Hi, we need a new general-purpose server for customers who run storage, databases and virtual machines in their own racks, day and night. It's a 2U machine with two processors, and I expect to sell 100,000 a year. The processors are LGA 4189, up to 165 W each. It needs 32 DDR4 module slots, four half-length cards of 25 W, and room for eight 2.5-inch U.2 drives, 15 mm thick. Most customers keep their data on the network, so it ships with two drives. A front for larger drives will follow next year, and I don't want to pay for a whole new chassis then.

It goes into a standard 19-inch rack, no more than 850 mm back from the rack face and 30 kg with everything fitted. Use the slide rails we already buy. They take four headed studs a side, with 8 mm heads, 97, 298, 448 and 635 mm behind the rack face and 31 mm above the underside. The rail member is 1.5 mm thick and has a striker at the front to latch on to. The power supplies are the CRPS units we stock (73.5 x 40 x 185 mm, 12 V out, C14 inlet, 100 to 240 V, though our customers have over 200). Two go in, and either must carry the machine alone. The usual build draws 650 W. Room air can be 35 °C, the exhaust must stay under 55 °C, and one dead fan mustn't stop it. Drives and supplies get swapped while it runs, a drive with one hand and no more than 20 N. A fan swap mustn't involve loose screws. Put the power button, USB, management and video ports at the front. It has to pass IEC 62368-1 and EN 55032 class A.

Cost: 70 dollars for the chassis, plastics and cooling metal, without electronics, fans and supplies. We have machining, board assembly, welding, moulding and painting here, and regular suppliers for castings, extrusions, press work, springs, plating and cables. Catalogue parts are fine anywhere.

**Design reasoning**

**What two rack units leave**

The rack gives 88.9 mm of height and 450 mm between its posts. I take 86.8 mm outside and a body 434 mm wide. The stud heads bring that to 442.8 mm. With a 1 mm lid, the ceiling is at 85.8 mm.

The usual build draws 650 W, which is 54 A at 12 V. With everything fitted and the fans flat out, the loads add up to 330 W for processors, 128 W for memory, 112 W for drives, 180 W for fans, 100 W for cards and 12 W for the chipset. That is 862 W before converter losses, so I choose 1,400 W supplies.

Air carries the heat. At 15 K rise, 650 / (1.2 × 1,005 × 15) gives 36 l/s, with the exhaust at 50 °C.

**Processors abreast, fans in the middle**

The two processors sit side by side, each with eight memory slots on either hand. The 32 slots and two sockets fill 407 mm of a 420 mm board. One processor behind the other would leave room at the sides, but the rear one would breathe the front one's warm air. At 10 l/s through the fins, 165 W adds 14 K.

The fans form a wall between drives and processors. They can't go at the rear, where supplies, ports and cards need the face. I want them to plug straight into the main board, for a swap without cables. An 80 mm fan standing on it would reach 88.4 mm, above the ceiling, so I use six 60 mm fans. With one stopped, each of the others must move at least 7.2 l/s, against 35 l/s in free air. The margin is there for air that leaks back through the dead fan and for the resistance of screens, fins and memory.

Each fan sits in a moulded housing that drops between guides and plugs into the main board below. A moulded shroud behind them sends the air through memory and fins.

Each processor has a 4.6 mm copper base with 43 soldered aluminium fins. A plain copper plate serves the cost aim better than heat pipes. Four springs press it down with about 780 N in all, an estimate still to be tested. Their shoulder screws bottom out, so the springs set the load and not the fitter's hand.

**A supply in each rear corner**

Stacking the supplies would free one corner. Two 40 mm units leave only 4.8 mm between floor and lid for shelf, slide ribs and play, however, and the upper one needs another board to bring its current down. With one in each corner, both plug straight into the main board. The board narrows from 420 to 268 mm to pass between them. A full-width board with the supplies behind it would add their 185 mm and reach 921 mm, past the depth limit. The corners save a board and its connectors.

**A front that can change**

The chassis floor splits 180 mm behind the rack face. The front shell, top panel, drive cage and screen belong to this drive layout. The tub behind them, the main cover and everything under it can stay for the larger drives. A one-piece floor would save the joint but tie the largest die to one front. A channel riveted across the seam ties the floors together, and the side walls lap.

A narrow cover strip closes the cable space between top panel and main cover.

**Drives by one hand**

The drives stand on edge at 18 mm pitch. Guides 2.5 mm wide leave 0.25 mm on each side of a 15 mm carrier.

I assume that a plug needs 40 N. Pushing it straight home breaks the 20 N limit, so each carrier has a lever. Its heel hooks behind the 1 mm sill of the screen, at most 8.6 mm from the pin, and the hand pushes about 42 mm from it: 40 × 8.6 / 42 = 8 N, before friction. The heel catches only for about the last 2.5 mm of the plug's 5 mm, and it doesn't help on the way out. The lever's sides are 1.2 mm steel because the heel takes the plug's force. The middle is moulded. A sprung button holds the lever shut, and a torsion spring throws it open by 45 degrees.

Only two bays get carriers. The other six get one-piece moulded blanks, which keep air from taking the easy way through empty bays. Six empty carriers would each need a tray, lever, pins and springs, and the cost aim rules them out.

**Ears that do three jobs**

The ears hold the front ports, so the width between them stays free for drives and air. The right ear has the button, USB, management and video ports; the left has the status lamps. Each moulded ear covers a steel core riveted to the chassis. A zinc paddle in each ear hooks the rail's striker. The hook lies below its pin, so a pull on the server shuts it. The pin sits in the moulded ear, which that pull presses back on the core. Pulling by the open paddles loads the ear's two M2 screws instead. Whether they and the moulding round them hold the pull of a full server must be worked out before release.

The front studs stand on the shell, 1 mm further in than those on the tub. With equal necks, the room common to all of them would be 1.6 mm, and 0.1 mm of play beside a 1.5 mm rail is too thin for bent sheet. The front studs therefore have necks of 3.6 mm instead of 2.6 mm, at the price of a second kind of stud.

**Opening it on the rails**

Studs on the cover's skirts run in L-shaped slots in the walls. The cover moves back 10 mm and lifts off. A handle drives it both ways and holds it shut. The handle's nose bears in a post on the fan cage, 10 mm from the pivot, and swings through 60 degrees: 2 × 10 × sin 30° = 10 mm. The finger edge is 53.5 mm from the pivot, which gives about 5 to 1. A quarter-turn lock secures the handle.

**Tools for 100,000 a year**

- Chassis parts are stamped from galvanised steel DX51D, mostly 1 mm. The coating needs no painting afterwards. The cover's top alone weighs 436 × 557 × 1 mm × 7.85 g/cm³ = 1.9 kg, and 1.5 mm sheet would add half again to every large part. Pressed ribs, hems and skirts give stiffness instead. Most handled edges are hemmed or coined 0.2 mm. That includes the lever's steel sides, drive trays, fan cage and its post, riser cages and the dimpled strips under the lid seams, where an edge as cut could hurt someone in a swap. Small holes stay as pierced, and so does the post's notch, where the handle's pin needs the full sheet to bear on.
- Grilles, blanks, bezels, ears, housings and shroud are moulded in PC-ABS V0. They have 0.6 degrees of draft, and all but the bezels have their main inside corners rounded.
- Paddles, cover handle and lock are zinc die castings, painted black. They are small, loaded and shaped on all sides.
- Studs are cold headed and flared into countersinks.
- Fins are stamped, zipped together and nickel plated so that solder takes.

Drives, fans, supplies, processors, memory, connectors, screws, rivets and pins are bought.

**Order of assembly**

1. Join front shell and tub; fit standoffs, studs and the pull-out tag. The tag goes in before the screen that stops its tail.
2. Add screen, drive cage, dividers, top panel, floor strap, supply bays, rear wall and ear cores, and rivet them.
3. Fit the ears, backplane and main board, then processors, sinks and memory.
4. Fit fan cage and fans. Slot blanks go in before the riser cages, which trap their ends. The shroud follows.
5. Push in supplies, carriers and blanks, and close the strip and cover.

**Check against the brief**

- Rack: met. 86.8 mm high, 442.8 mm over the studs.
- Depth: met. 736 mm behind the rack face, or 746 mm with the cover slid open.
- Mass under 30 kg: to be weighed.
- Processors, 32 memory slots, eight bays: room met. Four cards: length met, as half-length cards of 168 mm reach forward to 716 - 168 = 548 mm and the shroud ends at 461 mm; height missed by 0.6 mm in the upper slots, where parts of the full 14.47 mm that the PCIe standard allows reach up to 84.8 mm and the riser cage's roof begins at 84.2 mm. Before release the roof must be cut away above them. Cooling the processors at 165 W is to be tested.
- Rails: stud places and head size met. The longer necks of the front studs leave 1.6 + 1 - 1.5 = 1.1 mm of play beside the rail member; the fit and the latching are to be tried on the rail.
- One supply alone: met by the supply, 1,400 W against 862 W plus converter losses. The main board's copper must then carry over 72 A, which is to be tested.
- Exhaust under 55 °C, also with five fans: to be tested. The full build at 36 l/s would rise 20 K and just reach the limit, so its fans must run faster.
- Drive force: missed at the assumed 40 N. The lever needs 8 N, but the first half of the plug's travel and the pull out are by hand alone. They miss the limit if the plug needs its 40 N there. Before release the lever must be made to draw the drive in over all 5 mm and push it out again as the hand opens it, perhaps at the cost of room under the drive, and be tested with real plugs. The torsion spring can't push against the plug, but must still swing the lever out far enough for a finger.
- Live swaps of drives and supplies: met in the layout, each with its own latch and plug.
- Fan swap: met, no loose screws. The cover lock has a slot, so it needs a screwdriver if it has been locked.
- Front ports: met.
- IEC 62368-1 and EN 55032: to be tested. Fan guards, V0 plastics, small vents and dimpled strips under the lid seams serve them.
- Larger-drive front: provided for by the seam; not yet drawn.
- 70 dollars: not costed. Blanks for empty bays, direct supply plugs, unpainted sheet and plain copper bases serve it.

The model doesn't yet have two changes due before release: its lever still helps only at the end of the plug's travel, and the riser cages' roofs still stand in the way of the tallest cards.

Two trade-offs remain. The middle grille is open only round its rim, so the two grilles have 384 open cells of 4.4 mm, or 74 cm². All 36 l/s through them would run at 4.8 m/s, a dynamic head of 14 Pa. And the cover strip comes off only after the main cover has moved.

design.py (build123d, millimetres) builds the pieces and their assembly, and ends with product, the parts list, where each made piece names the folder of its shop programs. Its other words: bodies: what moves as one, the first standing still; joins: how the copies of a body hold; joints: a tree, each at 0 in the pose drawn; after: joints that move first; holds_by: the pair that keeps a setting, or hand, or load; lifts_off: kept on by its weight, or free to be pulled out; stops: copies that meet at the end of a range; loops: pins that close a linkage; springs: their two ends; cables: drawn only; order: each copy with the way it comes from, and how far; show: about six seconds of the product at work; comes_out: pulls right out; along: threaded on before the wire is fixed; yearly: how many are made in a year; spec: the ratings, loads, sizes and flows of such a product; turn: leaves its place by turning; tools: tool points with their payload. Part 1 of 3:

FILE: design.py
"""2U dual-socket rack server with eight 2.5-inch bays. The rails' front plates, on the rack posts, lie in y = 0."""
from collections import defaultdict
from itertools import pairwise
from math import cos, radians, sin, tan

from build123d import *


T, BEND_R, HEM_R, DRAFT = 1, 1, 0.8, 0.6  # chassis sheet, its inside radii; draft of mouldings
COIN, COVE, SHUT_OFF = 0.2, 0.8, 5  # break of handled sheet edges; inside radius of mouldings; lean of a step in their parting
HEM = 2 * (T + HEM_R)
HEIGHT, DEPTH, TUB_X = 86.8, 736, 217
SHELL_X, INNER_X, CEILING = TUB_X - T, TUB_X - 2 * T, HEIGHT - T
SHELL_SEAM, STRIP_Y, COVER_Y, REAR_Y, OVERHANG_Y = 180, 121, 176, 693, 716
WALL_TOP, SHELF_Z, LAP_Z, SHELL_TOP = 85.2, 45.5, 55.5, 71
RAIL_STUD_Y, RAIL_STUD_Z = (97, 298, 448, 635), 31
SKIRT_X, LID_STUD_Z, LID_TRAVEL = TUB_X + 0.2 + T, 80, 10
STRIP_STUD_Y, COVER_STUD_Y = (131, 156), (200, 380, 570, 679)
RIVET_HOLE, RIVET_HEAD, CLINCH_HOLE, SPACER = 3.1, 5.4, 4.2, 2  # SPACER: how far a short standoff stands proud
STRAP_HALF, STRAP_RIVET = 13, 7  # over the floor's seam
RAIL_STUD, FRONT_STUD = (8, 1.8, 5.5, 2.6, 4), (8, 1.8, 5.5, 2.6 + T, 4)  # head and neck: across, high; shank
COVER_STUD, STUD_FLARE = (6.5, 1.2, 4, 1.5, 3), 0.7

# Ears: rack 19 2U (EIA-310)
EAR_X, EAR_IN, EAR_Y, EAR_Z, EAR_WALL = 241, 216.5, -22, (HEM + 0.1, HEIGHT - HEM - 0.1), 1.5
CHEEK_X, POCKET_X, POCKET_TOP = 239.2, 227.8, 40
RACK_X, RACK_Z, CORE_LEG = 465.1 / 2, (21.2, 65.6), 40
EAR_SCREW_Y, EAR_SCREW_Z = -5, (47, 76)
PADDLE_X, PADDLE_PIVOT, PADDLE_SWING, PADDLE_SPRING_Z = 233.5, (-14, 30), 20, 36
PANEL_Y, PANEL_T, PANEL_SCREWS = -12, 1.6, ((222.1, 36), (232.5, 76.5))
POWER_AT, USB_AT, MICRO_AT, VGA_AT, LIGHT_AT = (222, 77.5), (221.8, 60), (222.3, 17.6), (233.6, 60), (220.5, 65.5)
SENSOR_AT, EAR_CABLE_Z, RIBBON_HALF = (222.2, 47.4), 45, 7
VGA_PINS = [(1.98 * row, 2.29 * (i - 2 + (0.25 if row else -0.25))) for row in (-1, 0, 1) for i in range(5)]  # DE-15

# Front: bays for 2.5-inch drives (SFF-8201), grilles, tag
FRONT_Y, FRONT_FLANGE = -5, 17
BAYS, BAY_PITCH, CAGE_X, BAY_Z, BAY_HALF = 8, 18, -140.5, 44.5, 36.2
BAY_X = [(i - (BAYS - 1) / 2) * BAY_PITCH for i in range(BAYS)]
CAGE_HALF, CAGE_Y, GUIDE_W, GUIDE_Y = 70.8, (3, 109.6), 2.5, (20, 51, 82)
DIMPLE_Y, DIMPLE_DZ, DIMPLE_X = (30, 80), 18, INNER_X + CAGE_X
DIVIDER_X, DIVIDER_RIVET, DIVIDER_RIVET_Y = (CAGE_X + DIMPLE_X, 64), 9, (30, 90)
DRIVE_W, DRIVE_L, DRIVE_H, DRIVE_Y = 69.85, 100.45, 15, 7
DRIVE_END, DRIVE_HOLE_X, DRIVE_PLUG_Z = DRIVE_Y + DRIVE_L, 3 - DRIVE_H / 2, BAY_Z + 1.5
DRIVE_HOLE_Y, TRAY_HALF = (DRIVE_END - 14, DRIVE_END - 90.6), DRIVE_W / 2 + T
FACE_Y, WEB_Y, BEZEL_X, BEZEL_IN, BEZEL_SCREW_Z = -18, 3, 7.8, 6.3, (31, 52)
LEVER_PIVOT, LEVER_SWING, LEVER_Z, LEVER_X, LEVER_BACK = (-9, 15), 45, (9, 61.7), 6.6, -13.2
CHEEK_T, LEVER_RIVET_Y, LEVER_RIVET_Z = 1.2, -15.3, (12, 59)
BUTTON_PIVOT, BUTTON_SWING, BUTTON_SPRING, HEAD_Z = (-13.5, 75), 11, (-3.9, 66), (63, 79.5)
HEAD_PARTING = [(y, HEAD_Z[0] + 0.35 - (y - FACE_Y) * tan(radians(SHUT_OFF))) for y in (FACE_Y, WEB_Y)]
BUTTON_SEAT, PADDLE_SEAT = BUTTON_PIVOT[0] - 1.5, PADDLE_PIVOT[0] - 1.5
WIRE, COIL_R, COIL_PITCH, COIL_LEG, COIL_LEAN = 0.5, 1.9, 0.6, 7, 18  # lever spring
COIL_WRAP = 6 * 360 + 90 - COIL_LEAN
COIL_L = COIL_WRAP / 360 * COIL_PITCH
COIL_LEGS = [(Vector(-COIL_R, COIL_LEG, -COIL_L / 2).rotate(Axis.Z, COIL_LEAN), Vector(0, -1).rotate(Axis.Z, COIL_LEAN)),
             (Vector(COIL_LEG, -COIL_R, COIL_L / 2), Vector(-1, 0))]  # tip, and the way to the coil
BLANK_PAD, BLANK_END = (26, 63), 44
CELL, CELL_PITCH, CELL_ROWS, GRILLE_Z, GRILLE_Y, GRILLE_T, GRILLE_HALF = 4.4, 5.4, 13, 43.7, -19, 2.5, 39.4
GRILLES = {"Middle grille": (2.8, 25, 71.2), "Right grille": (145.2, 24, 70.8)}  # centre, columns, half width
GRILLE_SCREWS = [(x, GRILLE_Z + z) for x in (-40.5, 40.5) for z in (-37.1, 37.1)]
TAG_X, TAG_Z, TAG_HALF, TAG_TRAVEL = 183.5, (3.1, 4.2), 27, 60

# Cover latch
LATCH_Y, LATCH_X, LATCH_RECESS, LATCH_FOOT, LATCH_ROOT = (284, 358), 15, 1.2, 77.5, 0.6
HANDLE_PIVOT, HANDLE_SWING, HANDLE_X, NOSE_R = (348, 81.5), 60, 11.1, 10
NOSE = (HANDLE_PIVOT[0] + NOSE_R * sin(radians(HANDLE_SWING / 2)), HANDLE_PIVOT[1] - NOSE_R * cos(radians(HANDLE_SWING / 2)))
HANDLE_FRONT, LOCK_Y, LOCK_SEAT, LEDGE_Z, BAR_T, BAR_SQUARE = 294.5, 307, 80.4, 82, 1.5, 3.6
BAR_Z = LOCK_SEAT - BAR_T

# Inside
BOARD_Z, BOARD_T, BOARD_X, BOARD_Y, STEM_X, STEM_Y = 6, 2.4, 210, (205, 690), 134, 494
BOARD_TOP = BOARD_Z + BOARD_T
BOARD_SCREWS = [(x, y) for x in (-200, 0, 200) for y in (213, 468)] + [(0, 305), (0, 600), (-118, 684), (118, 684)]
BACKPLANE_Y, BACKPLANE_SCREWS = CAGE_Y[1] + SPACER, [(x, z) for x in (-54, 54) for z in (-30.6, 30.6)]
FAN_X, FAN_Y, FAN_Z, FAN, FAN_L, FAN_HOLES = (-173, -107, -41, 41, 107, 173), 238.6, 44, 60, 56, 50
FAN_PLUG, FAN_CAGE_Y, FAN_SCREWS = (22, 28), (235.6, 296), ((208, 51.5), (227, 51.5), (304, 51.5))
FAN_FLOOR, FAN_WALL, FAN_CATCH_X, BLANK_T = FAN_Z - FAN / 2 - 1.2 - T, 1.6, 15, 0.8
FAN_PEGS, FAN_MOUNTS = [[(s * FAN_HOLES / 2, s * way * FAN_HOLES / 2) for s in (-1, 1)] for way in (1, -1)]
POST_Z, POST_RIVET_Y = 64, (228, 303)
CPU_X, CPU_Y, SOCKET_H, CPU_TOP, SINK_T = (-103, 103), 385, 4, 16.5, 4.6
SINK_SCREWS, BOLSTER_SCREWS = [[(x, y) for x in row for y in (-50, 50)] for row in ((-31, 31), (0,))]
SOCKET_PLATE, BOLSTER_T, BACK_T, FILM_T, SINK_SPRING = (78, 118), 1.5, 3, 0.25, 14
FIN_T, FIN_PITCH, FINS, FIN_L, FIN_H = 0.3, 1.8, 43, 84, 52
DIMM_X = [cpu + side * (44 + 7.6 * i) for cpu in CPU_X for side in (-1, 1) for i in range(8)]
SHROUD_Y, SHROUD_X, SHROUD_TOP = (FAN_CAGE_Y[1] + 0.5, 461), 208.5, 75.5
PSU_X, PSU_Z, PSU_W, PSU_H, PSU_L, PSU_CARD_Z = 174.5, 3.5, 73.5, 40, 185, 8.5  # CRPS
PSU_BAY_Y, PSU_BAY_HALF, PSU_FOOT_X, PSU_FOOT_Y = 591, 96, 128.5, (-70, 70)
PSU_CATCH_Y, PSU_LATCH_L, PSU_LATCH_SWING = 651, 80, 2.2
RISER_X, RISER_Y, RISER_T, RISER_SCREWS = (-110, 92), 610, 1.6, ((-44, 40), (60, 40))
SLOT_Z, SLOT_X, RISER_TAB = (56.2, 56.2 + 20.32), (10, 112), (-13, (54, 78))  # PCIe slot pitch
RISER_WALL, TOE_GAP, SLOT_SCREW_Y = -SPACER - T, BLANK_T + 0.1, OVERHANG_Y + 6.5
RISER_REAR = OVERHANG_Y - T - TOE_GAP - RISER_Y
EDGE_HALF, EDGE_KEY = 84.3 / 2, 30  # PCIe x16 card edge
CHIPSET_AT, CHIPSET_H, SMALL_SINK, SMALL_FINS = (-40, 530), 2.5, 45, 12
RJ45_X, REAR_USB_X = (-90, -68, 60), 30
PINS = {"Latch pin": (2, 16), "Lever pin": (2.5, 16), "Button pin": (1.5, 16), "Handle shaft": (4, 26), "Nose pin": (3, 14)}
COILS = {"latch": (0.5, 4.2, -T - PADDLE_SEAT), "button": (0.4, 3.6, WEB_Y - BUTTON_SEAT), "sink": (1.8, 10, SINK_SPRING)}  # wire, outside, fitted length

# Rivets, as (y, z) in both walls and (x, y) in top and floor
TOP_FLANGE_RIVETS, LAP_RIVETS = [(52, 78), (115, 78)], [(56, 62), (187, 11), (195, 46)]
PSU_RIVETS, REAR_RIVETS = [(503, 15), (503, 31), (591, 7), (591, 15), (591, 31), (671, 26)], [(689, 53), (708, 68)]
CORE_RIVETS, CORE_TOP_RIVET = [(14, 12), (14, 53)], [(20, 78)]
CAGE_RIVETS = [(y, BAY_Z + s * DIMPLE_DZ) for y in DIMPLE_Y for s in (-1, 1)]
FRONT_TOP_RIVETS = [(-191, 9), (-174, 9), (-138, 9), (-102, 9), (-191, 42)]
FRONT_FOOT_RIVETS = [(x, 9) for x in (-180, -100, 0, 120)]
DIVIDER_TOP_RIVETS = [(x + DIVIDER_RIVET, DIVIDER_RIVET_Y[1]) for x in DIVIDER_X]
DIVIDER_FOOT_RIVETS = [(x + DIVIDER_RIVET, y) for x in DIVIDER_X for y in DIVIDER_RIVET_Y]
PSU_FOOT_RIVETS = [(s * PSU_FOOT_X, PSU_BAY_Y + y) for s in (-1, 1) for y in PSU_FOOT_Y]
REAR_FOOT_RIVETS = [(x, REAR_Y - 9) for x in (-100, 0, 100)]
SEAM_RIVETS = [[(x, SHELL_SEAM + s * STRAP_RIVET) for x in (-180, -60, 60, 180)] for s in (-1, 1)]  # shell, tub

SIDES, CUT = (-1, 1), Mode.SUBTRACT
X, Y, Z = Vector(1, 0, 0), Vector(0, 1, 0), Vector(0, 0, 1)
ON_FLOOR = (Align.CENTER, Align.CENTER, Align.MIN)


# ---------------------------------------------------------------- features

def about(half, centre=0):
    return centre - half, centre + half


def facing(way, points, along=None):
    """Places whose z points along way."""
    return [Plane(origin=p, z_dir=way, x_dir=along or (Y if way.X else X)).location for p in points]


def on_walls(x, points, sides=SIDES, out=1):
    return [place for s in sides for place in facing(s * out * X, [(s * x, y, z) for y, z in points])]


def on_level(z, points, way=Z, along=X):
    return facing(way, [(x, y, z) for x, y in points], along)


def on_face(y, points, way=-Y, along=X):
    return facing(way, [(x, y, z) for x, z in points], along)


def turned(point, pivot, degrees):
    return tuple(Vector(pivot) + (Vector(point) - Vector(pivot)).rotate(Axis.Z, degrees))[:2]


def section(axis, at):
    """Sketch plane across an axis: (y, z) for x, (x, z) for y, (x, y) for z."""
    return {"x": Plane.YZ.offset(at), "y": Plane.XZ.offset(-at), "z": Plane.XY.offset(at)}[axis]


def pull(sketch, axis, span, draft=0, mode=Mode.ADD):
    way = {"x": X, "y": Y, "z": Z}[axis] * (span[1] - span[0])
    extrude(sketch, amount=way.length, dir=way.normalized(), taper=draft, mode=mode)


def prism(axis, points, span, draft=0, mode=Mode.ADD):
    """An outline extruded from span[0] to span[1], narrowing by the draft."""
    with BuildSketch(section(axis, span[0])) as outline:
        Polygon(*points, align=None)
    pull(outline.sketch, axis, span, draft, mode)


def corners(u, v):
    return [(u[0], v[0]), (u[1], v[0]), (u[1], v[1]), (u[0], v[1])]


def block(x, y, z, draft=None, mode=Mode.ADD):
    """A box between limits; draft names the axis along which it narrows."""
    spans = {"x": x, "y": y, "z": z}
    span = spans.pop(draft or "z")
    prism(draft or "z", corners(*spans.values()), span, DRAFT if draft else 0, mode)


def parted(points, half, draft=DRAFT):
    """A (y, z) outline, drafted both ways from a parting plane at x = 0."""
    for side in SIDES:
        prism("x", points, (0, side * half), draft)


def posts(places, d, length, draft=0, mode=Mode.ADD):
    with Locations(*places):
        if draft:
            Cone(d / 2, d / 2 - length * sin(radians(draft)), length, align=ON_FLOOR, mode=mode)
        else:
            Cylinder(d / 2, length, align=ON_FLOOR, mode=mode)


def holes(places, d, depth=T):
    with Locations(*places):
        Hole(d / 2, depth)


def windows(places, length, width, r=0.5, depth=T):
    with BuildPart(mode=Mode.PRIVATE) as punch:
        with BuildSketch():
            RectangleRounded(length, width, r) if r else Rectangle(length, width)
        extrude(amount=-depth)
    with Locations(*places):
        add(punch.part, mode=CUT)


def countersinks(places, hole=RIVET_HOLE, d=RIVET_HEAD, cone=120, depth=T):
    with Locations(*places):
        CounterSinkHole(hole / 2, d / 2, depth, cone)


def sharp_edges(inside):
    """The square inside or outside corners of the piece so far."""
    normals = defaultdict(list)
    for face in faces():
        for edge in face.edges():
            normals[edge].append(face.normal_at(edge @ 0.5))
    return ShapeList(edge for edge, pair in normals.items() if pair[0].cross(pair[-1]).dot(edge % 0.5) * (-1 if inside else 1) > 0.9)


def break_edges(size):
    """Coins the cut edges of a sheet on both faces; round holes stay as pierced."""
    if size:
        chamfer([edge for edge in sharp_edges(inside=False) if edge.length > 2.5 * T and not edge.is_closed], size)


def bent(axis, points, span, t=T):
    """Sheet with a square bend at each point; the metal lies left of the line."""
    line = [Vector(p) for p in points]
    left = [(b - a).normalized().rotate(Axis.Z, 90) * t for a, b in pairwise(line)]
    back = [line[0] + left[0], *[p + a + b for p, (a, b) in zip(line[1:], pairwise(left))], line[-1] + left[-1]]
    bends = [(b, a) if u.cross(v).Z > 0 else (a, b) for a, b, (u, v) in zip(line[1:], back[1:], pairwise(left))]  # inside and outside corner
    with BuildSketch(section(axis, span[0])) as strip:
        Polygon(*line, *back[::-1], align=None)
        for radius, places in zip((BEND_R, BEND_R + t), zip(*bends)):
            fillet([vertices().sort_by_distance(p)[0] for p in places], radius)
    pull(strip.sketch, axis, span)


def hem(x, edge, z, inward, leg=6):
    """An open hem on a level sheet: edge is its y, z its middle, inward the way that its legs run."""
    with BuildSketch(section("x", x[0])) as fold:
        with Locations((edge + inward * leg, z)):
            SlotOverall(2 * leg, HEM)
            SlotOverall(2 * (leg - T), 2 * HEM_R, mode=CUT)
        with Locations((edge + inward * 2 * leg, z)):
            Rectangle(2 * leg, 2 * HEM, mode=CUT)
    pull(fold.sketch, "x", x)


def embosses(places, h, length, width=None, parts=1):
    """Flat-topped forms with walls at 45 degrees; round if there is no width. A long one is struck in parts."""
    pitch = (length + 2 * (h + T)) / parts
    with BuildPart(mode=Mode.PRIVATE) as form:
        with BuildSketch():
            with GridLocations(pitch, 0, parts, 1):
                RectangleRounded(pitch - 2 * T, width + 2 * h, h + 0.5) if width else Circle(length / 2 + h)
        extrude(amount=h, taper=45)
    with Locations(*places):
        add(form.part)
        add(Pos(Z=-T) * form.part, mode=CUT)


def bridges(places, length, width, h):
    """Straps lanced up from the sheet, with a ramp at each end."""
    ramp = [(-length / 2, 0), (h - length / 2, h), (length / 2 - h, h), (length / 2, 0)]
    with BuildPart(mode=Mode.PRIVATE) as strap:
        prism("y", ramp + [(u, v - T) for u, v in ramp[::-1]], about(width / 2))
    windows(places, length, width, 0)
    with Locations(*places):
        add(strap.part)


def collars(places, d, h=1, t=T):
    posts(places, d + t, h)
    holes(places, d, t + h)


def revolved(points):
    """A round part from its (r, z) outline."""
    with BuildPart() as part:
        with BuildSketch(Plane.XZ):
            Polygon(*points, align=None)
        revolve(axis=Axis.Z)
    return part.part


def grid(columns, rows, pitch, centre):
    return [(centre[0] + p.position.X, centre[1] + p.position.Y) for p in GridLocations(pitch, pitch, columns, rows).local_locations]


def cells(name):
    """A grille's open and blind cells: the middle one is open only round its rim."""
    columns = GRILLES[name][1]
    every = grid(columns, CELL_ROWS, CELL_PITCH, (0, GRILLE_Z))
    blind = grid(columns - 2, CELL_ROWS - 2, CELL_PITCH, (0, GRILLE_Z)) if name == "Middle grille" else []
    return [c for c in every if all(abs(c[0] - x) + abs(c[1] - z) > 1 for x, z in blind)], blind


# ---------------------------------------------------------------- chassis

def make_tub(coin=COIN):
    wall = [(CORE_LEG + 0.5, LAP_Z), (SHELL_SEAM, LAP_Z), (SHELL_SEAM, -1), (REAR_Y, -1), (REAR_Y, SHELF_Z - 1), (709, 48),
            (OVERHANG_Y, 48), (OVERHANG_Y, WALL_TOP), (STRIP_Y, WALL_TOP), (STRIP_Y, CEILING), (CORE_LEG + 0.5, CEILING)]
    with BuildPart() as tub:
        bent("y", [(-TUB_X, HEIGHT), (-TUB_X, 0), (TUB_X, 0), (TUB_X, HEIGHT)], (0, DEPTH))
        prism("x", wall, about(EAR_X), mode=Mode.INTERSECT)
        for y in STRIP_STUD_Y + COVER_STUD_Y:  # L slots for the covers' studs
            front, rear, low, high = y - 2, y + LID_TRAVEL + 2, *about(2.15, LID_STUD_Z)
            slot = [(front, low), (rear, low), (rear, HEIGHT), (rear - 7, HEIGHT), (rear - 7, high), (front, high)]
            prism("x", slot, about(EAR_X), mode=CUT)
        for y, z, length in (135, 73.5, 18), (164.5, 73.5, 13), (203, 74.5, 46), (268, 74.5, 60), (244, 43.5, 16):
            windows(on_walls(TUB_X, [(y, z)]), length, 2.4)
        windows(on_walls(TUB_X, [(y, 75) for y in (388, 478, 578, 687)]), 8, 2)
        break_edges(coin)
        embosses(on_walls(TUB_X, [(526, 65)]), 0.9, 350, 12, 2)  # stiffening band in two lengths
        embosses(on_walls(SHELL_X, [(260.5, 51.5)], out=-1), T, 113, 8)  # seat of the fan cage
        embosses(on_walls(SHELL_X, [(240, 62)], out=-1), 0.8, 68, 2.5)
        embosses(on_walls(SHELL_X, [(243, 68.5)], out=-1), 0.6, 20, 3)
        holes(on_walls(TUB_X, [(y, 66.5) for y in (367, 403, 441)]), 4)
        holes(on_walls(SHELL_X, FAN_SCREWS), 3.4)
        countersinks(on_walls(TUB_X, TOP_FLANGE_RIVETS + LAP_RIVETS + PSU_RIVETS + REAR_RIVETS))
        countersinks(on_walls(SHELL_X, [(y, RAIL_STUD_Z) for y in RAIL_STUD_Y[1:]], out=-1), 4, 5.4, 90)
        skids = [(s * PSU_X + x, PSU_BAY_Y + 5) for s in SIDES for x in about(22)]
        embosses(on_level(T, skids, along=Y), PSU_Z - 0.1 - T, 170, 4)  # the supplies slide on these
        countersinks(on_level(0, SEAM_RIVETS[1] + PSU_FOOT_RIVETS + REAR_FOOT_RIVETS, -Z))
        holes(on_level(T, BOARD_SCREWS), CLINCH_HOLE)
    return tub.part

def make_front_shell():
    end, lap = SHELL_SEAM - 0.1, SHELL_SEAM + 21
    with BuildPart() as shell:
        bent("y", [(-SHELL_X, SHELL_TOP), (-SHELL_X, 0), (SHELL_X, 0), (SHELL_X, SHELL_TOP)], (0, lap))
        block(about(EAR_X), (end, lap), (0, 4), mode=CUT)
        block(about(SHELL_X - T - BEND_R), (-2, 0), (0, T))
        block(about(CHEEK_X - 0.2), (EAR_Y + 2, -2), (0, T))
        for x in (0.2 - CHEEK_X, TAG_X - TAG_HALF - 0.5), (TAG_X + TAG_HALF + 0.5, CHEEK_X - 0.2):  # the tag passes between
            hem(x, EAR_Y, HEM / 2, 1)
        embosses(on_level(T, [(TAG_X + x, 35) for x in about(TAG_HALF - 3)], along=Y), 2, 24, 3)  # skids of the tag
        holes(on_walls(SHELL_X, LAP_RIVETS + CORE_RIVETS), RIVET_HOLE)
        countersinks(on_walls(SHELL_X, CAGE_RIVETS, (-1,)) + on_walls(SHELL_X, [(164, 13)]))
        countersinks(on_level(0, FRONT_FOOT_RIVETS + DIVIDER_FOOT_RIVETS + SEAM_RIVETS[0], -Z))
        countersinks(on_walls(INNER_X, [(RAIL_STUD_Y[0], RAIL_STUD_Z)], out=-1), 4, 5.4, 90)
    return shell.part

def make_floor_strap():
    """Channel that ties the floors of front shell and tub, and closes their seam."""
    (front, rear), top = about(STRAP_HALF, SHELL_SEAM), BOARD_Z - 0.5
    with BuildPart() as strap:
        bent("x", [(front, top), (front, T), (rear, T), (rear, top)], about(INNER_X - 2))
        holes(on_level(2 * T, sum(SEAM_RIVETS, [])), RIVET_HOLE)
    return strap.part


def make_top_panel(coin=COIN):
    low = SHELL_TOP + 0.3
    with BuildPart() as panel:
        bent("y", [(SHELL_X, low), (SHELL_X, HEIGHT), (-SHELL_X, HEIGHT), (-SHELL_X, low)], (0, STRIP_Y))
        block(about(SHELL_X - T - BEND_R), (-2, 0), (CEILING, HEIGHT))
        block(about(CHEEK_X - 0.2), (EAR_Y + 2, -2), (CEILING, HEIGHT))
        hem(about(CHEEK_X - 0.2), EAR_Y, HEIGHT - HEM / 2, 1)
        break_edges(coin)
        embosses(on_level(CEILING, [(0, 114.5)], -Z), 0.8, 408, 4, 3)  # rib in three lengths
        holes(on_walls(SHELL_X, TOP_FLANGE_RIVETS + CORE_TOP_RIVET), RIVET_HOLE)
        countersinks(on_level(HEIGHT, FRONT_TOP_RIVETS + DIVIDER_TOP_RIVETS))
    return panel.part


def lid(span, skirt_z, studs):
    bent("y", [(SKIRT_X, skirt_z), (SKIRT_X, HEIGHT), (-SKIRT_X, HEIGHT), (-SKIRT_X, skirt_z)], span)
    countersinks(on_walls(SKIRT_X, [(y, LID_STUD_Z) for y in studs]), 3, 4.4, 90)


def make_cover_strip(coin=COIN):
    with BuildPart() as strip:
        lid((STRIP_Y + 0.2, COVER_Y - 0.6), 74.3, STRIP_STUD_Y)
        break_edges(coin)
        embosses(on_level(CEILING, [(0, 146)], -Z), 0.6, 360, 14, 2)  # rib in two lengths
        embosses(on_level(CEILING, [(x, 146) for x in about(200)], -Z), 0.5, 14, 24)  # thumb pads
    return strip.part


def make_cover(coin=COIN):
    end, middle, length = DEPTH - 3, sum(LATCH_Y) / 2, LATCH_Y[1] - LATCH_Y[0]
    with BuildPart() as cover:
        lid((COVER_Y, end), 75.5, COVER_STUD_Y)
        prism("x", [(end, 83), (end - 7, 75.5), (end, 75.5)], about(EAR_X), mode=CUT)
        block(about(TUB_X - 17), (end, end + 1), (CEILING, HEIGHT))
        hem(about(TUB_X - 17), DEPTH, HEIGHT - HEM / 2, -1)
        break_edges(coin)
        embosses(on_level(CEILING, [(0, middle)], -Z), LATCH_RECESS, 2 * LATCH_X + 0.6, length + 0.6)
        windows(on_level(HEIGHT - LATCH_RECESS, [(0, middle)]), 2 * (LATCH_X + LATCH_ROOT) - 3.8, length - 3.8)
    return cover.part


def make_seam_lip(coin=COIN):
    """Laps a seam of the lids against radio leakage: one row of dimples is welded under the lid in front, and the next lid rests on the other."""
    with BuildPart() as lip:
        block(about(200), about(11.2), (-2 * T, -T))
        break_edges(coin)
        embosses(on_level(-T, [(24 * i, y) for i in range(-8, 9) for y in about(8)]), T, 2)
    return lip.part


def make_front_wall():
    """Perforated screen behind the grilles, with the mouth of the drive bays."""
    with BuildPart() as wall:
        bent("x", [(50, CEILING), (FRONT_Y, CEILING), (FRONT_Y, T), (FRONT_FLANGE, T)], about(INNER_X - 1.2))
        block((-182, INNER_X), (FRONT_FLANGE, 50), (BAY_Z, HEIGHT), mode=CUT)
        block(about(TAG_HALF + 0.3, TAG_X), (FRONT_Y, FRONT_FLANGE), (0, TAG_Z[1] + 0.2), mode=CUT)
        windows(on_face(FRONT_Y, [(CAGE_X, BAY_Z)]), BAYS * BAY_PITCH - 0.4, 2 * BAY_HALF)
        for name, (centre, _, _) in GRILLES.items():
            windows(on_face(FRONT_Y, [(centre + x, z) for x, z in cells(name)[0]]), CELL, CELL, 0)
            holes(on_face(FRONT_Y, [(centre + x, z) for x, z in GRILLE_SCREWS if z > 10 or centre + x < TAG_X - TAG_HALF]), 2.5)
        holes(on_level(CEILING, FRONT_TOP_RIVETS) + on_level(2 * T, FRONT_FOOT_RIVETS), RIVET_HOLE)
    return wall.part


def make_cage_half():
    """Floor of the drive cage; turned over, its roof. The origin lies on the bays' middle."""
    out, floor, end = CAGE_HALF + T, -BAY_HALF - T, CAGE_Y[1] - T - BEND_R
    with BuildPart() as cage:
        bent("y", [(-out, -0.2), (-out, floor), (out, floor), (out, -0.2)], (CAGE_Y[0], end - 2))
        block(about(out - 4), (end - 2, end), (floor, -BAY_HALF))
        for side in SIDES:  # tabs that stop the trays and carry the backplane
            bent("x", [(end - 1, floor), (CAGE_Y[1], floor), (CAGE_Y[1], -25.5)], (side * 10, side * (out - 4)))
        holes(on_face(CAGE_Y[1], [(x, z) for x, z in BACKPLANE_SCREWS if z < 0], Y), CLINCH_HOLE)
        bridges(on_level(-BAY_HALF, [(x + BAY_PITCH / 2, y) for x in BAY_X[:-1] for y in GUIDE_Y], along=Y), 26, GUIDE_W, 2.5)
        dimples = [(y, -DIMPLE_DZ) for y in DIMPLE_Y]
        embosses(on_walls(out, dimples), DIMPLE_X - out, 8)
        holes(on_walls(DIMPLE_X, dimples), RIVET_HOLE)
    return cage.part


def make_divider():
    with BuildPart() as divider:
        bent("y", [(16, CEILING), (0, CEILING), (0, T), (16, T)], (FRONT_FLANGE + 1, CAGE_Y[1] - 4))
        countersinks(on_walls(T, CAGE_RIVETS, (1,)))
        holes(on_level(2 * T, [(DIVIDER_RIVET, y) for y in DIVIDER_RIVET_Y]), RIVET_HOLE)
        holes(on_level(CEILING, [(DIVIDER_RIVET, DIVIDER_RIVET_Y[1])]), RIVET_HOLE)
    return divider.part


def make_supply_bay():
    """The right bay; turned end for end, the left one."""
    inner, roof, guide = PSU_X - PSU_W / 2 - 0.3 - T, PSU_Z + PSU_H + 0.3 + T, PSU_X + PSU_W / 2 + 0.3
    rivets = {(s * (y - PSU_BAY_Y), z) for y, z in PSU_RIVETS for s in SIDES}
    with BuildPart() as bay:
        bent("y", [(SHELL_X, 2.5), (SHELL_X, roof), (inner, roof), (inner, 2 * T), (PSU_FOOT_X - 6, 2 * T)], about(PSU_BAY_HALF))
        embosses(on_walls(INNER_X, [(0, 23)], (1,), -1), INNER_X - guide, 96, 4)
        catch = PSU_CATCH_Y - PSU_BAY_Y  # seats of the supply's latch: a bridge in the right bay, a window in the left
        bridges(facing(-X, [(INNER_X, catch + 2, PSU_Z + PSU_H / 2)], Z), 22, 4, INNER_X - guide)
        windows(facing(-X, [(inner, 4 - catch, PSU_Z + PSU_H / 2)]), 8, 14)
        holes(on_walls(SHELL_X, sorted(rivets), (1,)) + on_level(2 * T, [(PSU_FOOT_X, y) for y in PSU_FOOT_Y]), RIVET_HOLE)
    return bay.part


def make_rear_wall(coin=COIN):
    shelf, upper, edge = SHELF_Z - T, OVERHANG_Y - T, SHELL_X - T - BEND_R - 0.3
    tabs, slots = (48, 73), [(x, z) for x in RISER_X for z in SLOT_Z]
    with BuildPart() as wall:
        bent("x", [(REAR_Y - 16, T), (REAR_Y, T), (REAR_Y, shelf), (OVERHANG_Y, shelf), (OVERHANG_Y, CEILING - 0.2)], about(edge))
        bent("z", [(SHELL_X, 682), (SHELL_X, OVERHANG_Y), (-SHELL_X, OVERHANG_Y), (-SHELL_X, 682)], tabs)
        for side in SIDES:
            block(about(PSU_W / 2 + 0.3, side * PSU_X), (REAR_Y - 16, REAR_Y + 3), (0, SHELF_Z), mode=CUT)
            block((side * (PSU_FOOT_X - 16), side * edge), (REAR_Y - 16, REAR_Y), (0, 4), mode=CUT)
        for x, z in slots:  # card opening, with a tab for the blank's screw
            end = x + SLOT_X[1]
            block((x + SLOT_X[0], end + 3), (upper, OVERHANG_Y), about(6, z), mode=CUT)
            bent("z", [(end + 4, OVERHANG_Y), (end + T, OVERHANG_Y), (end + T, OVERHANG_Y + 11)], about(4.5, z))
        windows(on_face(REAR_Y - T, [(x, BOARD_TOP + 6.75) for x in RJ45_X]), 16.6, 14.1)
        windows(on_face(REAR_Y - T, [(REAR_USB_X, BOARD_TOP + 7.75)]), 15.1, 16.1)
        break_edges(coin)
        vents = grid(9, 5, 6.5, (-172, 66)) + grid(7, 5, 6.5, (40, 66))
        windows(on_face(upper, vents), 5, 5, 0)
        windows(on_face(REAR_Y - T, grid(39, 2, 6.5, (0, 34)) + grid(10, 3, 6.5, (-20, 14.5))), 5, 5, 0)
        holes(facing(X, [(x + SLOT_X[1] + T, SLOT_SCREW_Y, z) for x, z in slots]), CLINCH_HOLE)
        seats = [(x + RISER_TAB[0], z) for x in RISER_X for z in RISER_TAB[1]]  # hold the riser cages off the wall, for the blanks' toes
        embosses(on_face(upper, seats), TOE_GAP, 7)
        holes(on_face(upper - TOE_GAP, seats), 3.4)
        holes(on_walls(SHELL_X, REAR_RIVETS) + on_level(2 * T, REAR_FOOT_RIVETS), RIVET_HOLE)
    return wall.part


def stud_outline(head, head_h, neck, neck_h, shank, proud=0):
    """A shoulder stud, flared into a countersink; proud gives its blank before staking."""
    flare = [(shank / 2, -T - proud)] if proud else [(shank / 2, STUD_FLARE - T), (shank / 2 + STUD_FLARE, -T)]
    top = neck_h + head_h
    return [(0, top), (head / 2 - 0.3, top), (head / 2, top - 0.3), (head / 2, neck_h), (neck / 2, neck_h), (neck / 2, 0), (shank / 2, 0), *flare, (0, -T - proud)]


def make_rail_stud():
    return revolved(stud_outline(*RAIL_STUD))


def make_front_stud():
    """Its longer neck makes up for the shell's wall, which lies further in than the tub's."""
    return revolved(stud_outline(*FRONT_STUD))


def make_cover_stud():
    return revolved(stud_outline(*COVER_STUD))


# ---------------------------------------------------------------- ears

def make_ear_core(side=1):
    out, top = CHEEK_X - 0.05, EAR_Z[1] - 2.4
    with BuildPart() as core:
        bent("z", [(SHELL_X, CORE_LEG), (SHELL_X, -T), (out - T, -T), (out - T, -10)], EAR_Z)
        block((out - T - BEND_R - 0.5, EAR_X), (-10, 0), (0, POCKET_TOP + 2.4), mode=CUT)
        block((POCKET_X, out), (-T, 0), (EAR_Z[0], POCKET_TOP))
        block((POCKET_X, EAR_X), (-10, -T), (top, HEIGHT), mode=CUT)
        block((out - T - BEND_R, EAR_X), (-T, 0), (top, HEIGHT), mode=CUT)
        holes(on_face(-T, [(RACK_X, z) for z in RACK_Z]), 6.5)  # take the rail's pegs
        windows(on_face(-T, [(RACK_X, PADDLE_PIVOT[1] - 0.5)]), 8, 5)  # the rail's striker enters here
        collars(on_face(-T, [(PADDLE_X, PADDLE_SPRING_Z)]), 2.1, 0.8)
        collars(on_walls(out - T, [(EAR_SCREW_Y, z) for z in EAR_SCREW_Z], (1,), -1), 2, 0.8)
        countersinks(on_walls(TUB_X, CORE_RIVETS + CORE_TOP_RIVET, (1,)))
    return core.part if side > 0 else mirror(core.part, Plane.YZ)


def make_right_ear_core():
    return make_ear_core(1)


def make_left_ear_core():
    return make_ear_core(-1)


def ear_shell():
    """Housing of the right ear: a room for a board, and a pocket for the rack latch."""
    low, high, w = EAR_Z[0] + EAR_WALL, EAR_Z[1] - EAR_WALL, EAR_WALL
    room = [(EAR_IN + w, low), (POCKET_X - w, low), (POCKET_X - w, POCKET_TOP + w), (CHEEK_X, POCKET_TOP + w), (CHEEK_X, high), (EAR_IN + w, high)]
    block((EAR_IN, EAR_X), (-T, EAR_Y), EAR_Z, "y")
    prism("y", room, (-T, EAR_Y + w), DRAFT, CUT)
    fillet(sharp_edges(inside=True), COVE)
    block((CHEEK_X, EAR_X), (-T, EAR_Y), (0, HEIGHT), "y")
    block((CHEEK_X, EAR_X), (-T, 0), (0, HEIGHT))
    block((POCKET_X - 0.1, CHEEK_X + 0.2), (EAR_Y, -T), (low, POCKET_TOP), "y", CUT)
    block((POCKET_X - 0.1, CHEEK_X + 0.2), (EAR_Y, EAR_Y + 2.2), (0, low + 1), mode=CUT)
    stop = turned((PADDLE_PIVOT[0] - 1.5, POCKET_TOP - 1), PADDLE_PIVOT, -PADDLE_SWING)
    for x in (POCKET_X - 0.5, PADDLE_X - 2.5), (PADDLE_X + 2.5, CHEEK_X + 0.5):  # stops of the paddle, on both sides of its spring
        block(x, (-T, stop[0]), (stop[1] - 1.5, POCKET_TOP + 0.5), "y")
    block(about(0.25, POCKET_X - 0.3), (EAR_Y, EAR_Y + 0.4), (POCKET_TOP, HEIGHT), mode=CUT)  # seam beside the control strip
    posts(on_face(PANEL_Y, PANEL_SCREWS), 4.4, PANEL_Y - EAR_Y - 1, -DRAFT)
    posts(on_face(PANEL_Y, PANEL_SCREWS), 1.8, 7, mode=CUT)
    block((EAR_IN, EAR_IN + 2), (-4, -T), about(RIBBON_HALF, EAR_CABLE_Z), mode=CUT)
    posts(on_walls(EAR_X, [PADDLE_PIVOT], (1,), -1), 2, EAR_X - POCKET_X + 2, mode=CUT)
    countersinks(on_walls(EAR_X, [(EAR_SCREW_Y, z) for z in EAR_SCREW_Z], (1,)), 2.2, 4.5, 90, 2)
    windows(facing(-X, [(EAR_IN, -17, z) for z in (7.5, 79.5)]), 3, 3, 0, 2)  # sockets for a front bezel
    holes(facing(-X, [(EAR_IN, -17, z) for z in (19.5, 30, 44.5)]), 1.6, 2)


def d_shape(grow=0):
    """DE-15 shell, upright."""
    return [(-3.95 - grow, -8.45 - grow), (3.95 + grow, -7.05 - grow), (3.95 + grow, 7.05 + grow), (-3.95 - grow, 8.45 + grow)]


def make_right_ear():
    with BuildPart() as ear:
        ear_shell()
        for at, size in (POWER_AT, (7.4, 7.4)), (USB_AT, (6.2, 13.6)), (MICRO_AT, (3.6, 8.2)):
            windows(on_face(EAR_Y, [at]), *size, depth=EAR_WALL + COVE)
        with BuildSketch(Plane.XZ.offset(-EAR_Y)):
            with Locations(VGA_AT):
                Polygon(*d_shape(0.25), align=None)
            fillet(vertices(), 2.2)
        extrude(amount=-EAR_WALL, mode=CUT)
        windows(on_face(EAR_Y, grid(4, 3, 2, SENSOR_AT)), 1.1, 1.1, 0, EAR_WALL + COVE)  # air for the inlet sensor
    return ear.part


def make_left_ear():
    with BuildPart() as ear:
        ear_shell()
        windows(on_face(EAR_Y, [LIGHT_AT]), 2.6, 18.4, 0, EAR_WALL)
    return mirror(ear.part, Plane.YZ)


def make_rack_latch():
    """Pressed at its top, the paddle swings out as a grip. The hook holds the rail's striker below the pin, so that a pull shuts it."""
    y, z = PADDLE_PIVOT
    top, back = POCKET_TOP - 1, EAR_Y + 2.2
    with BuildPart() as latch:
        parted([(EAR_Y, HEM + 0.4), (back, HEM + 0.4), (back, 10), (y - 4, z - 2), (y, z - 2), (y - 1.5, z + 2), (y - 1.5, top), (y - 3.5, top),
                (EAR_Y + 2, top - 1.2), (EAR_Y + 0.5, top - 3), (EAR_Y, top - 5)], 5.4, 1)
        for side in SIDES:
            posts(facing(side * X, [(0, y, z)]), 5.6, 5.5, 1)
        parted([(y, z - 2.5), (-9, z - 4.6), (-4, z - 4.6), (-2, z - 3.8), (-2, z - 3), (-4.8, z), (-6, z), (-6, z - 2), (-9, z - 2), (y, z + 1)], 3, 1)
        posts(facing(Y, [(0, PADDLE_SEAT - 0.5, PADDLE_SPRING_Z)]), 2.8, 3)
        holes(facing(X, [(0, y, z)]), 2.2, 6)
    return latch.part


def panel_outline(side):
    inner, outer, leg, top = EAR_IN + 2, CHEEK_X - 1.6, POCKET_X - 2, EAR_Z[1] - 2
    return [(side * x, z) for x, z in [(inner, 9), (leg, 9), (leg, POCKET_TOP + 2.2), (outer, POCKET_TOP + 2.2), (outer, top), (inner, top)]]


def make_board(outline, screws, thickness, d=3.2, slots=()):
    with BuildPart() as board:
        with BuildSketch():
            Polygon(*outline, align=None)
            fillet(vertices(), 1)
            with Locations(*screws):
                Circle(d / 2, mode=CUT)
            for x, y, w, h in slots:
                with Locations((x, y)):
                    RectangleRounded(w, h, 0.9, mode=CUT)
        extrude(amount=thickness)
    return board.part


def make_control_board():
    return make_board(panel_outline(1), PANEL_SCREWS, PANEL_T, 2.4)


def make_status_board():
    return make_board(panel_outline(-1), [(-x, z) for x, z in PANEL_SCREWS], PANEL_T, 2.4)


def make_light_pipe():
    """Stands on two feet over the status lamps."""
    shoulder = EAR_Y + EAR_WALL + 0.05
    half = [(EAR_Y, 9), (shoulder, 9), (shoulder, 11), (PANEL_Y, 11), (PANEL_Y, 9), (PANEL_Y - 2, 9)]
    with BuildPart() as pipe:
        prism("x", half + [(y, -z) for y, z in half[::-1]], about(1.15))
    return pipe.part


# ---------------------------------------------------------------- front

def make_grille(name):
    half, (through, blind) = GRILLES[name][2], cells(name)
    with BuildPart() as grille:
        block(about(half), (FRONT_Y, GRILLE_Y), about(GRILLE_HALF, GRILLE_Z), "y")
        block(about(half - 1.6), (FRONT_Y, GRILLE_Y + GRILLE_T), about(GRILLE_HALF - 1.6, GRILLE_Z), "y", CUT)
        fillet(sharp_edges(inside=True), COVE)
        posts(on_face(FRONT_Y, GRILLE_SCREWS), 4, FRONT_Y - GRILLE_Y - 1, -DRAFT)
        posts(on_face(FRONT_Y, GRILLE_SCREWS), 1.8, 7, mode=CUT)
        windows(on_face(GRILLE_Y, through), CELL, CELL, 0, GRILLE_T)
        if blind:
            windows(on_face(GRILLE_Y, blind), CELL, CELL, 0, 0.7)
    return grille.part


def make_middle_grille():
    return make_grille("Middle grille")


def make_right_grille():
    return make_grille("Right grille")

def make_tag():
    nose, tail = EAR_Y - 0.2, FRONT_Y + T + TAG_TRAVEL
    with BuildPart() as tag:
        block(about(TAG_HALF), (nose - 1, tail), TAG_Z)
        block(about(TAG_HALF + 3), (tail, tail + 5), TAG_Z)  # stops behind the front wall
        prism("z", [(-30.5, nose), (-30.5, nose - 4), (-26.5, nose - 8), (26.5, nose - 8), (30.5, nose - 4), (30.5, nose)], (0.6, TAG_Z[1]))
        prism("x", [(nose - 2, TAG_Z[1]), (nose - 8, TAG_Z[1]), (nose - 8, TAG_Z[0])], about(31), mode=CUT)
        block(about(26), (nose - 6, nose - 1.5), (0, 2), mode=CUT)  # finger hollow
    return tag.part

def make_drive_blank():
    low, high, back, end = *about(TRAY_HALF, BAY_Z), FRONT_Y, BLANK_END
    pad, w, root = BLANK_PAD, 1.5, 26
    with BuildPart() as blank:
        parted([(back, low), (back, pad[0] + w), (FACE_Y + w, pad[0] + w), (FACE_Y + w, pad[1] - w), (back, pad[1] - w), (back, 76.5),
                (back - w, 76.5), (back - w, pad[1]), (FACE_Y, pad[1]), (FACE_Y, pad[0]), (back - w, pad[0]), (back - w, low)], 7.4)
        for z in (low, pad[0] + w), (pad[1] - w, 76.5):  # wings that close the bay
            parted(corners((back - w, back), z), 8.6)
        parted([(back - 1, low), (end, low), (end, high), (root, high), (root, high - w), (end - w, high - w), (end - w, low + w), (back - 1, low + w)], 7.3)
        parted([(FACE_Y + 1, 23), (FACE_Y + 1, pad[1] - 1), (FACE_Y + 3, pad[1] - 1), (FACE_Y + 3, 76.5), (root + 2, 76.5), (root + 2, high - 1), (end - 1, high - 1),
                (end - 1, low + 1), (FACE_Y + 3, low + 1), (FACE_Y + 3, 23)], 0.75)
        fillet(sharp_edges(inside=True).filter_by(lambda edge: edge.length > 3), COVE)
        parted(corners((FACE_Y + 1, FACE_Y + 2.5), (22.5, pad[0] + 1)), 4.2)
        parted([(FACE_Y, 7), (back, 7), (back, low + w), (FACE_Y + w, low + w), (FACE_Y + w, 11), (FACE_Y, 11)], 4.2)  # foot, stops on the sill
        parted([(FACE_Y, 83), (FACE_Y, high - w), (root + 1, high - w), (root + 1, high), (0, high), (back + T + 0.8, high + 1.2), (back + T + 0.2, high + 1.2),
                (back + T + 0.2, high), (FACE_Y + 2, high), (FACE_Y + 2, 83)], 4.7)  # latch arm with barb and finger tab
        for side in SIDES:
            block(about(0.5, side * 5.2), (FACE_Y, FACE_Y + 0.6), pad, mode=CUT)
    return blank.part


def make_carrier_tray(coin=COIN):
    low, high, end = *about(TRAY_HALF, BAY_Z), CAGE_Y[1] - T - 0.35
    screws = [(DRIVE_HOLE_X, y) for y in DRIVE_HOLE_Y]
    with BuildPart() as tray:
        bent("x", [(end, high), (WEB_Y, high), (WEB_Y, low), (end, low)], about(DRIVE_H / 2))
        break_edges(coin)
        countersinks(on_level(high, screws) + on_level(low, screws, -Z), 3.2, 4.4, 90)
        holes(on_face(WEB_Y, [(0, z) for z in BEZEL_SCREW_Z]), 2.5)
        windows(on_face(WEB_Y, [(x, z) for x in about(3) for z in (25, 36.5, 41.5, 46.5, 57.5, 73)]), 4.6, 3.6, 0)
        collars(on_face(WEB_Y, [BUTTON_SPRING]), 1.7, 0.6)
    return tray.part


def make_carrier_bezel():
    y, z = LEVER_PIVOT
    front, w = LEVER_BACK + 0.7, BEZEL_X - BEZEL_IN
    toe = [turned((LEVER_BACK, z - drop), LEVER_PIVOT, LEVER_SWING) for drop in (4, 0.7)]  # the open lever lands here
    with BuildPart() as bezel:
        block(about(BEZEL_X), (WEB_Y, FACE_Y), HEAD_Z, "y")
        prism("x", [*HEAD_PARTING, (WEB_Y, HEAD_Z[0] + 1)], about(BEZEL_IN + 0.8))  # the head's inside ends on a leaning edge
        block(about(BEZEL_IN), (WEB_Y, FACE_Y + w), (HEAD_Z[0] - 2, HEAD_Z[1] - w + 0.2), "y", CUT)
        block(about(5.2), (FACE_Y, FACE_Y + w), (HEAD_Z[0], 72.8), mode=CUT)
        for side in SIDES:
            block((side * BEZEL_IN, side * BEZEL_X), (WEB_Y, front), (25, HEAD_Z[0] + 0.5), "y")
            with BuildPart(mode=Mode.PRIVATE) as knuckle:
                block((side * 3, side * (BEZEL_IN + 0.1)), (WEB_Y, front), (toe[0][1], 28), "y")
                prism("x", [(WEB_Y, 0), (toe[0][0], 0), *toe, (front, z - 1), (front, 29), (WEB_Y, 29)], about(BEZEL_X), mode=Mode.INTERSECT)
            add(knuckle.part)
        block(about(BEZEL_X - 0.3), (WEB_Y, front), (26.5, 28), "y")
        block(about(4), (WEB_Y, -3), (z - 4, z - COIL_R - WIRE / 2 + 0.04), "y")  # shelf for the lever spring's leg
        for at in BEZEL_SCREW_Z:
            block(about(BEZEL_IN + 0.5), (WEB_Y, -4), about(0.75, at), "y")
        posts(on_face(WEB_Y, [(0, at) for at in BEZEL_SCREW_Z]), 4.6, 7.5, DRAFT)
        holes(on_face(WEB_Y, [(0, at) for at in BEZEL_SCREW_Z]), 1.8, 8)
        holes(facing(X, [(0, y, z)]), PINS["Lever pin"][0], BEZEL_X)
        holes(facing(X, [(0, *BUTTON_PIVOT)]), 1.5, BEZEL_X)
        windows(on_face(FACE_Y, [(x, 76) for x in about(4)]), 2.2, 2.2, 0, 0.4)  # lamp windows, blind and without light pipes
    return bezel.part


def make_carrier_lever():
    front, tongue = FACE_Y + 0.6, LEVER_Z[1] - 1.7
    with BuildPart() as lever:
        parted(corners((front, LEVER_BACK), LEVER_Z), LEVER_X)
        parted([(LEVER_BACK - 1, tongue - 3), (1.8, tongue - 3), (1.8, tongue - 1.2), (0, LEVER_Z[1]), (-0.85, LEVER_Z[1]),
                (-2.85, tongue), (LEVER_BACK - 1, tongue)], 4)  # tongue with the tooth that the button holds
        for z in (22.5, 33), (34.3, 44.5), (45.8, 56):
            block(about(4.6), (front, LEVER_BACK + 0.1), z, "y", CUT)
        posts(on_walls(0, [(LEVER_RIVET_Y, z) for z in LEVER_RIVET_Z]), 1.6, LEVER_X, -DRAFT, CUT)
    return lever.part


def make_lever_cheek(coin=COIN):
    """Steel side of the lever; its heel draws the drive home from behind the sill."""
    back, heel = LEVER_BACK + 0.7, FRONT_Y + T + 0.2
    with BuildPart() as cheek:
        with BuildSketch():
            Polygon((FACE_Y, LEVER_Z[0]), (heel, LEVER_Z[0]), (heel, 6.4), (heel + 2.6, 6.4), (heel + 2.6, 11), (-6, 18.5), (back, 22),
                    (back, LEVER_Z[1]), (FACE_Y, LEVER_Z[1]), align=None)
            fillet(vertices(), 0.6)
            with Locations(*[(LEVER_RIVET_Y, z) for z in LEVER_RIVET_Z]):
                Circle(0.8, mode=CUT)
            with Locations(LEVER_PIVOT):
                Circle(PINS["Lever pin"][0] / 2 + 0.1, mode=CUT)
        extrude(amount=CHEEK_T)
        break_edges(coin)
    return cheek.part


def make_release_button():
    """Rocks on its pin; its pawl butts on the lever's tooth, square to the pin."""
    y, z = BUTTON_PIVOT
    low, shoulder, seat = HEAD_Z[0], FACE_Y + 1.5, BUTTON_SPRING[1]
    heel = turned((WEB_Y, 67.5), BUTTON_PIVOT, -BUTTON_SWING)  # meets the tray when pressed
    with BuildPart() as button:
        parted(corners((FACE_Y, shoulder + 1), (low, 72.5)), 5)
        parted([(shoulder, low), (y, low), (y, seat - 1.9), (BUTTON_SEAT, seat - 1.9), (BUTTON_SEAT, seat + 1.9), (y, seat + 1.9), (y, z), (y - 2, z), (shoulder, 72.5)], 5.9)
        for side in SIDES:
            posts(facing(side * X, [(0, y, z)]), 4.4, 5.9, DRAFT)
        parted([(y - 0.5, seat + 2.5), (-2.85, 60.25), (-0.4, 62.4), heel, (y, z + 1)], 1.5)
        holes(facing(X, [(0, y, z)]), 1.7, 6)
        with BuildSketch(Plane.XZ.offset(-FACE_Y)):
            with Locations((0, 68)):
                Circle(3)
                Circle(2, mode=CUT)
        extrude(amount=-0.2, mode=CUT)
    return button.part


def make_lever_spring():
    """Torsion spring: one leg leans on the lever's back, the other lies on the bezel's shelf."""
    with BuildPart() as spring:
        Cylinder(COIL_R + WIRE / 2, COIL_L + WIRE)
        Cylinder(COIL_R - WIRE / 2, COIL_L + WIRE, mode=CUT)
        for tip, heading in COIL_LEGS:
            posts([Plane(origin=tip, z_dir=heading).location], WIRE - 0.02, COIL_LEG)
    return spring.part


# ---------------------------------------------------------------- cover latch

def make_latch_housing():
    seat, inner, outer = HEIGHT - LATCH_RECESS, HANDLE_X + 0.5, LATCH_X - 2
    front, rear = LATCH_Y[0] + 2, LATCH_Y[1] - 2
    stop = turned((HANDLE_PIVOT[0] + 0.4, HANDLE_PIVOT[1] - 7.3), HANDLE_PIVOT, -HANDLE_SWING)
    with BuildPart() as housing:
        block(about(LATCH_X), LATCH_Y, (seat, HEIGHT))
        block(about(outer), (front, rear), (seat, LATCH_FOOT), "z")
        fillet(sharp_edges(inside=True).filter_by(Axis.Y), LATCH_ROOT)  # the end walls bear flat on the cover's edge
        block(about(inner), (front + 1.4, rear - 1.4), (HEIGHT, LATCH_FOOT), "z", CUT)
        block(about(inner + 0.5), (front + 1, LOCK_Y - 7.5), (LOCK_SEAT + 0.2, LEDGE_Z))  # the lock bar swings under this ledge
        fillet(sharp_edges(inside=True).filter_by_position(Axis.Z, LOCK_SEAT, LEDGE_Z - 0.5).filter_by(Plane.XY), COVE)
        pad, under = outer + LATCH_ROOT, seat - T - 0.1
        barb = [(outer - 0.5, seat), (pad, seat), (pad, under), (pad + 0.6, under), (pad + 0.6, under - 0.5), (outer - 0.5, 80)]
        for side in SIDES:  # pads in the cover's window and barbs under it, where the long walls give
            prism("y", [(side * x, z) for x, z in barb], about(6, 316))
        block(about(inner + 0.5), (stop[0] - 9, stop[0]), (LATCH_FOOT, LATCH_FOOT + 2))  # the open handle's nose lands here
        holes(facing(X, [(0, *HANDLE_PIVOT)]), PINS["Handle shaft"][0], LATCH_X)
    return housing.part
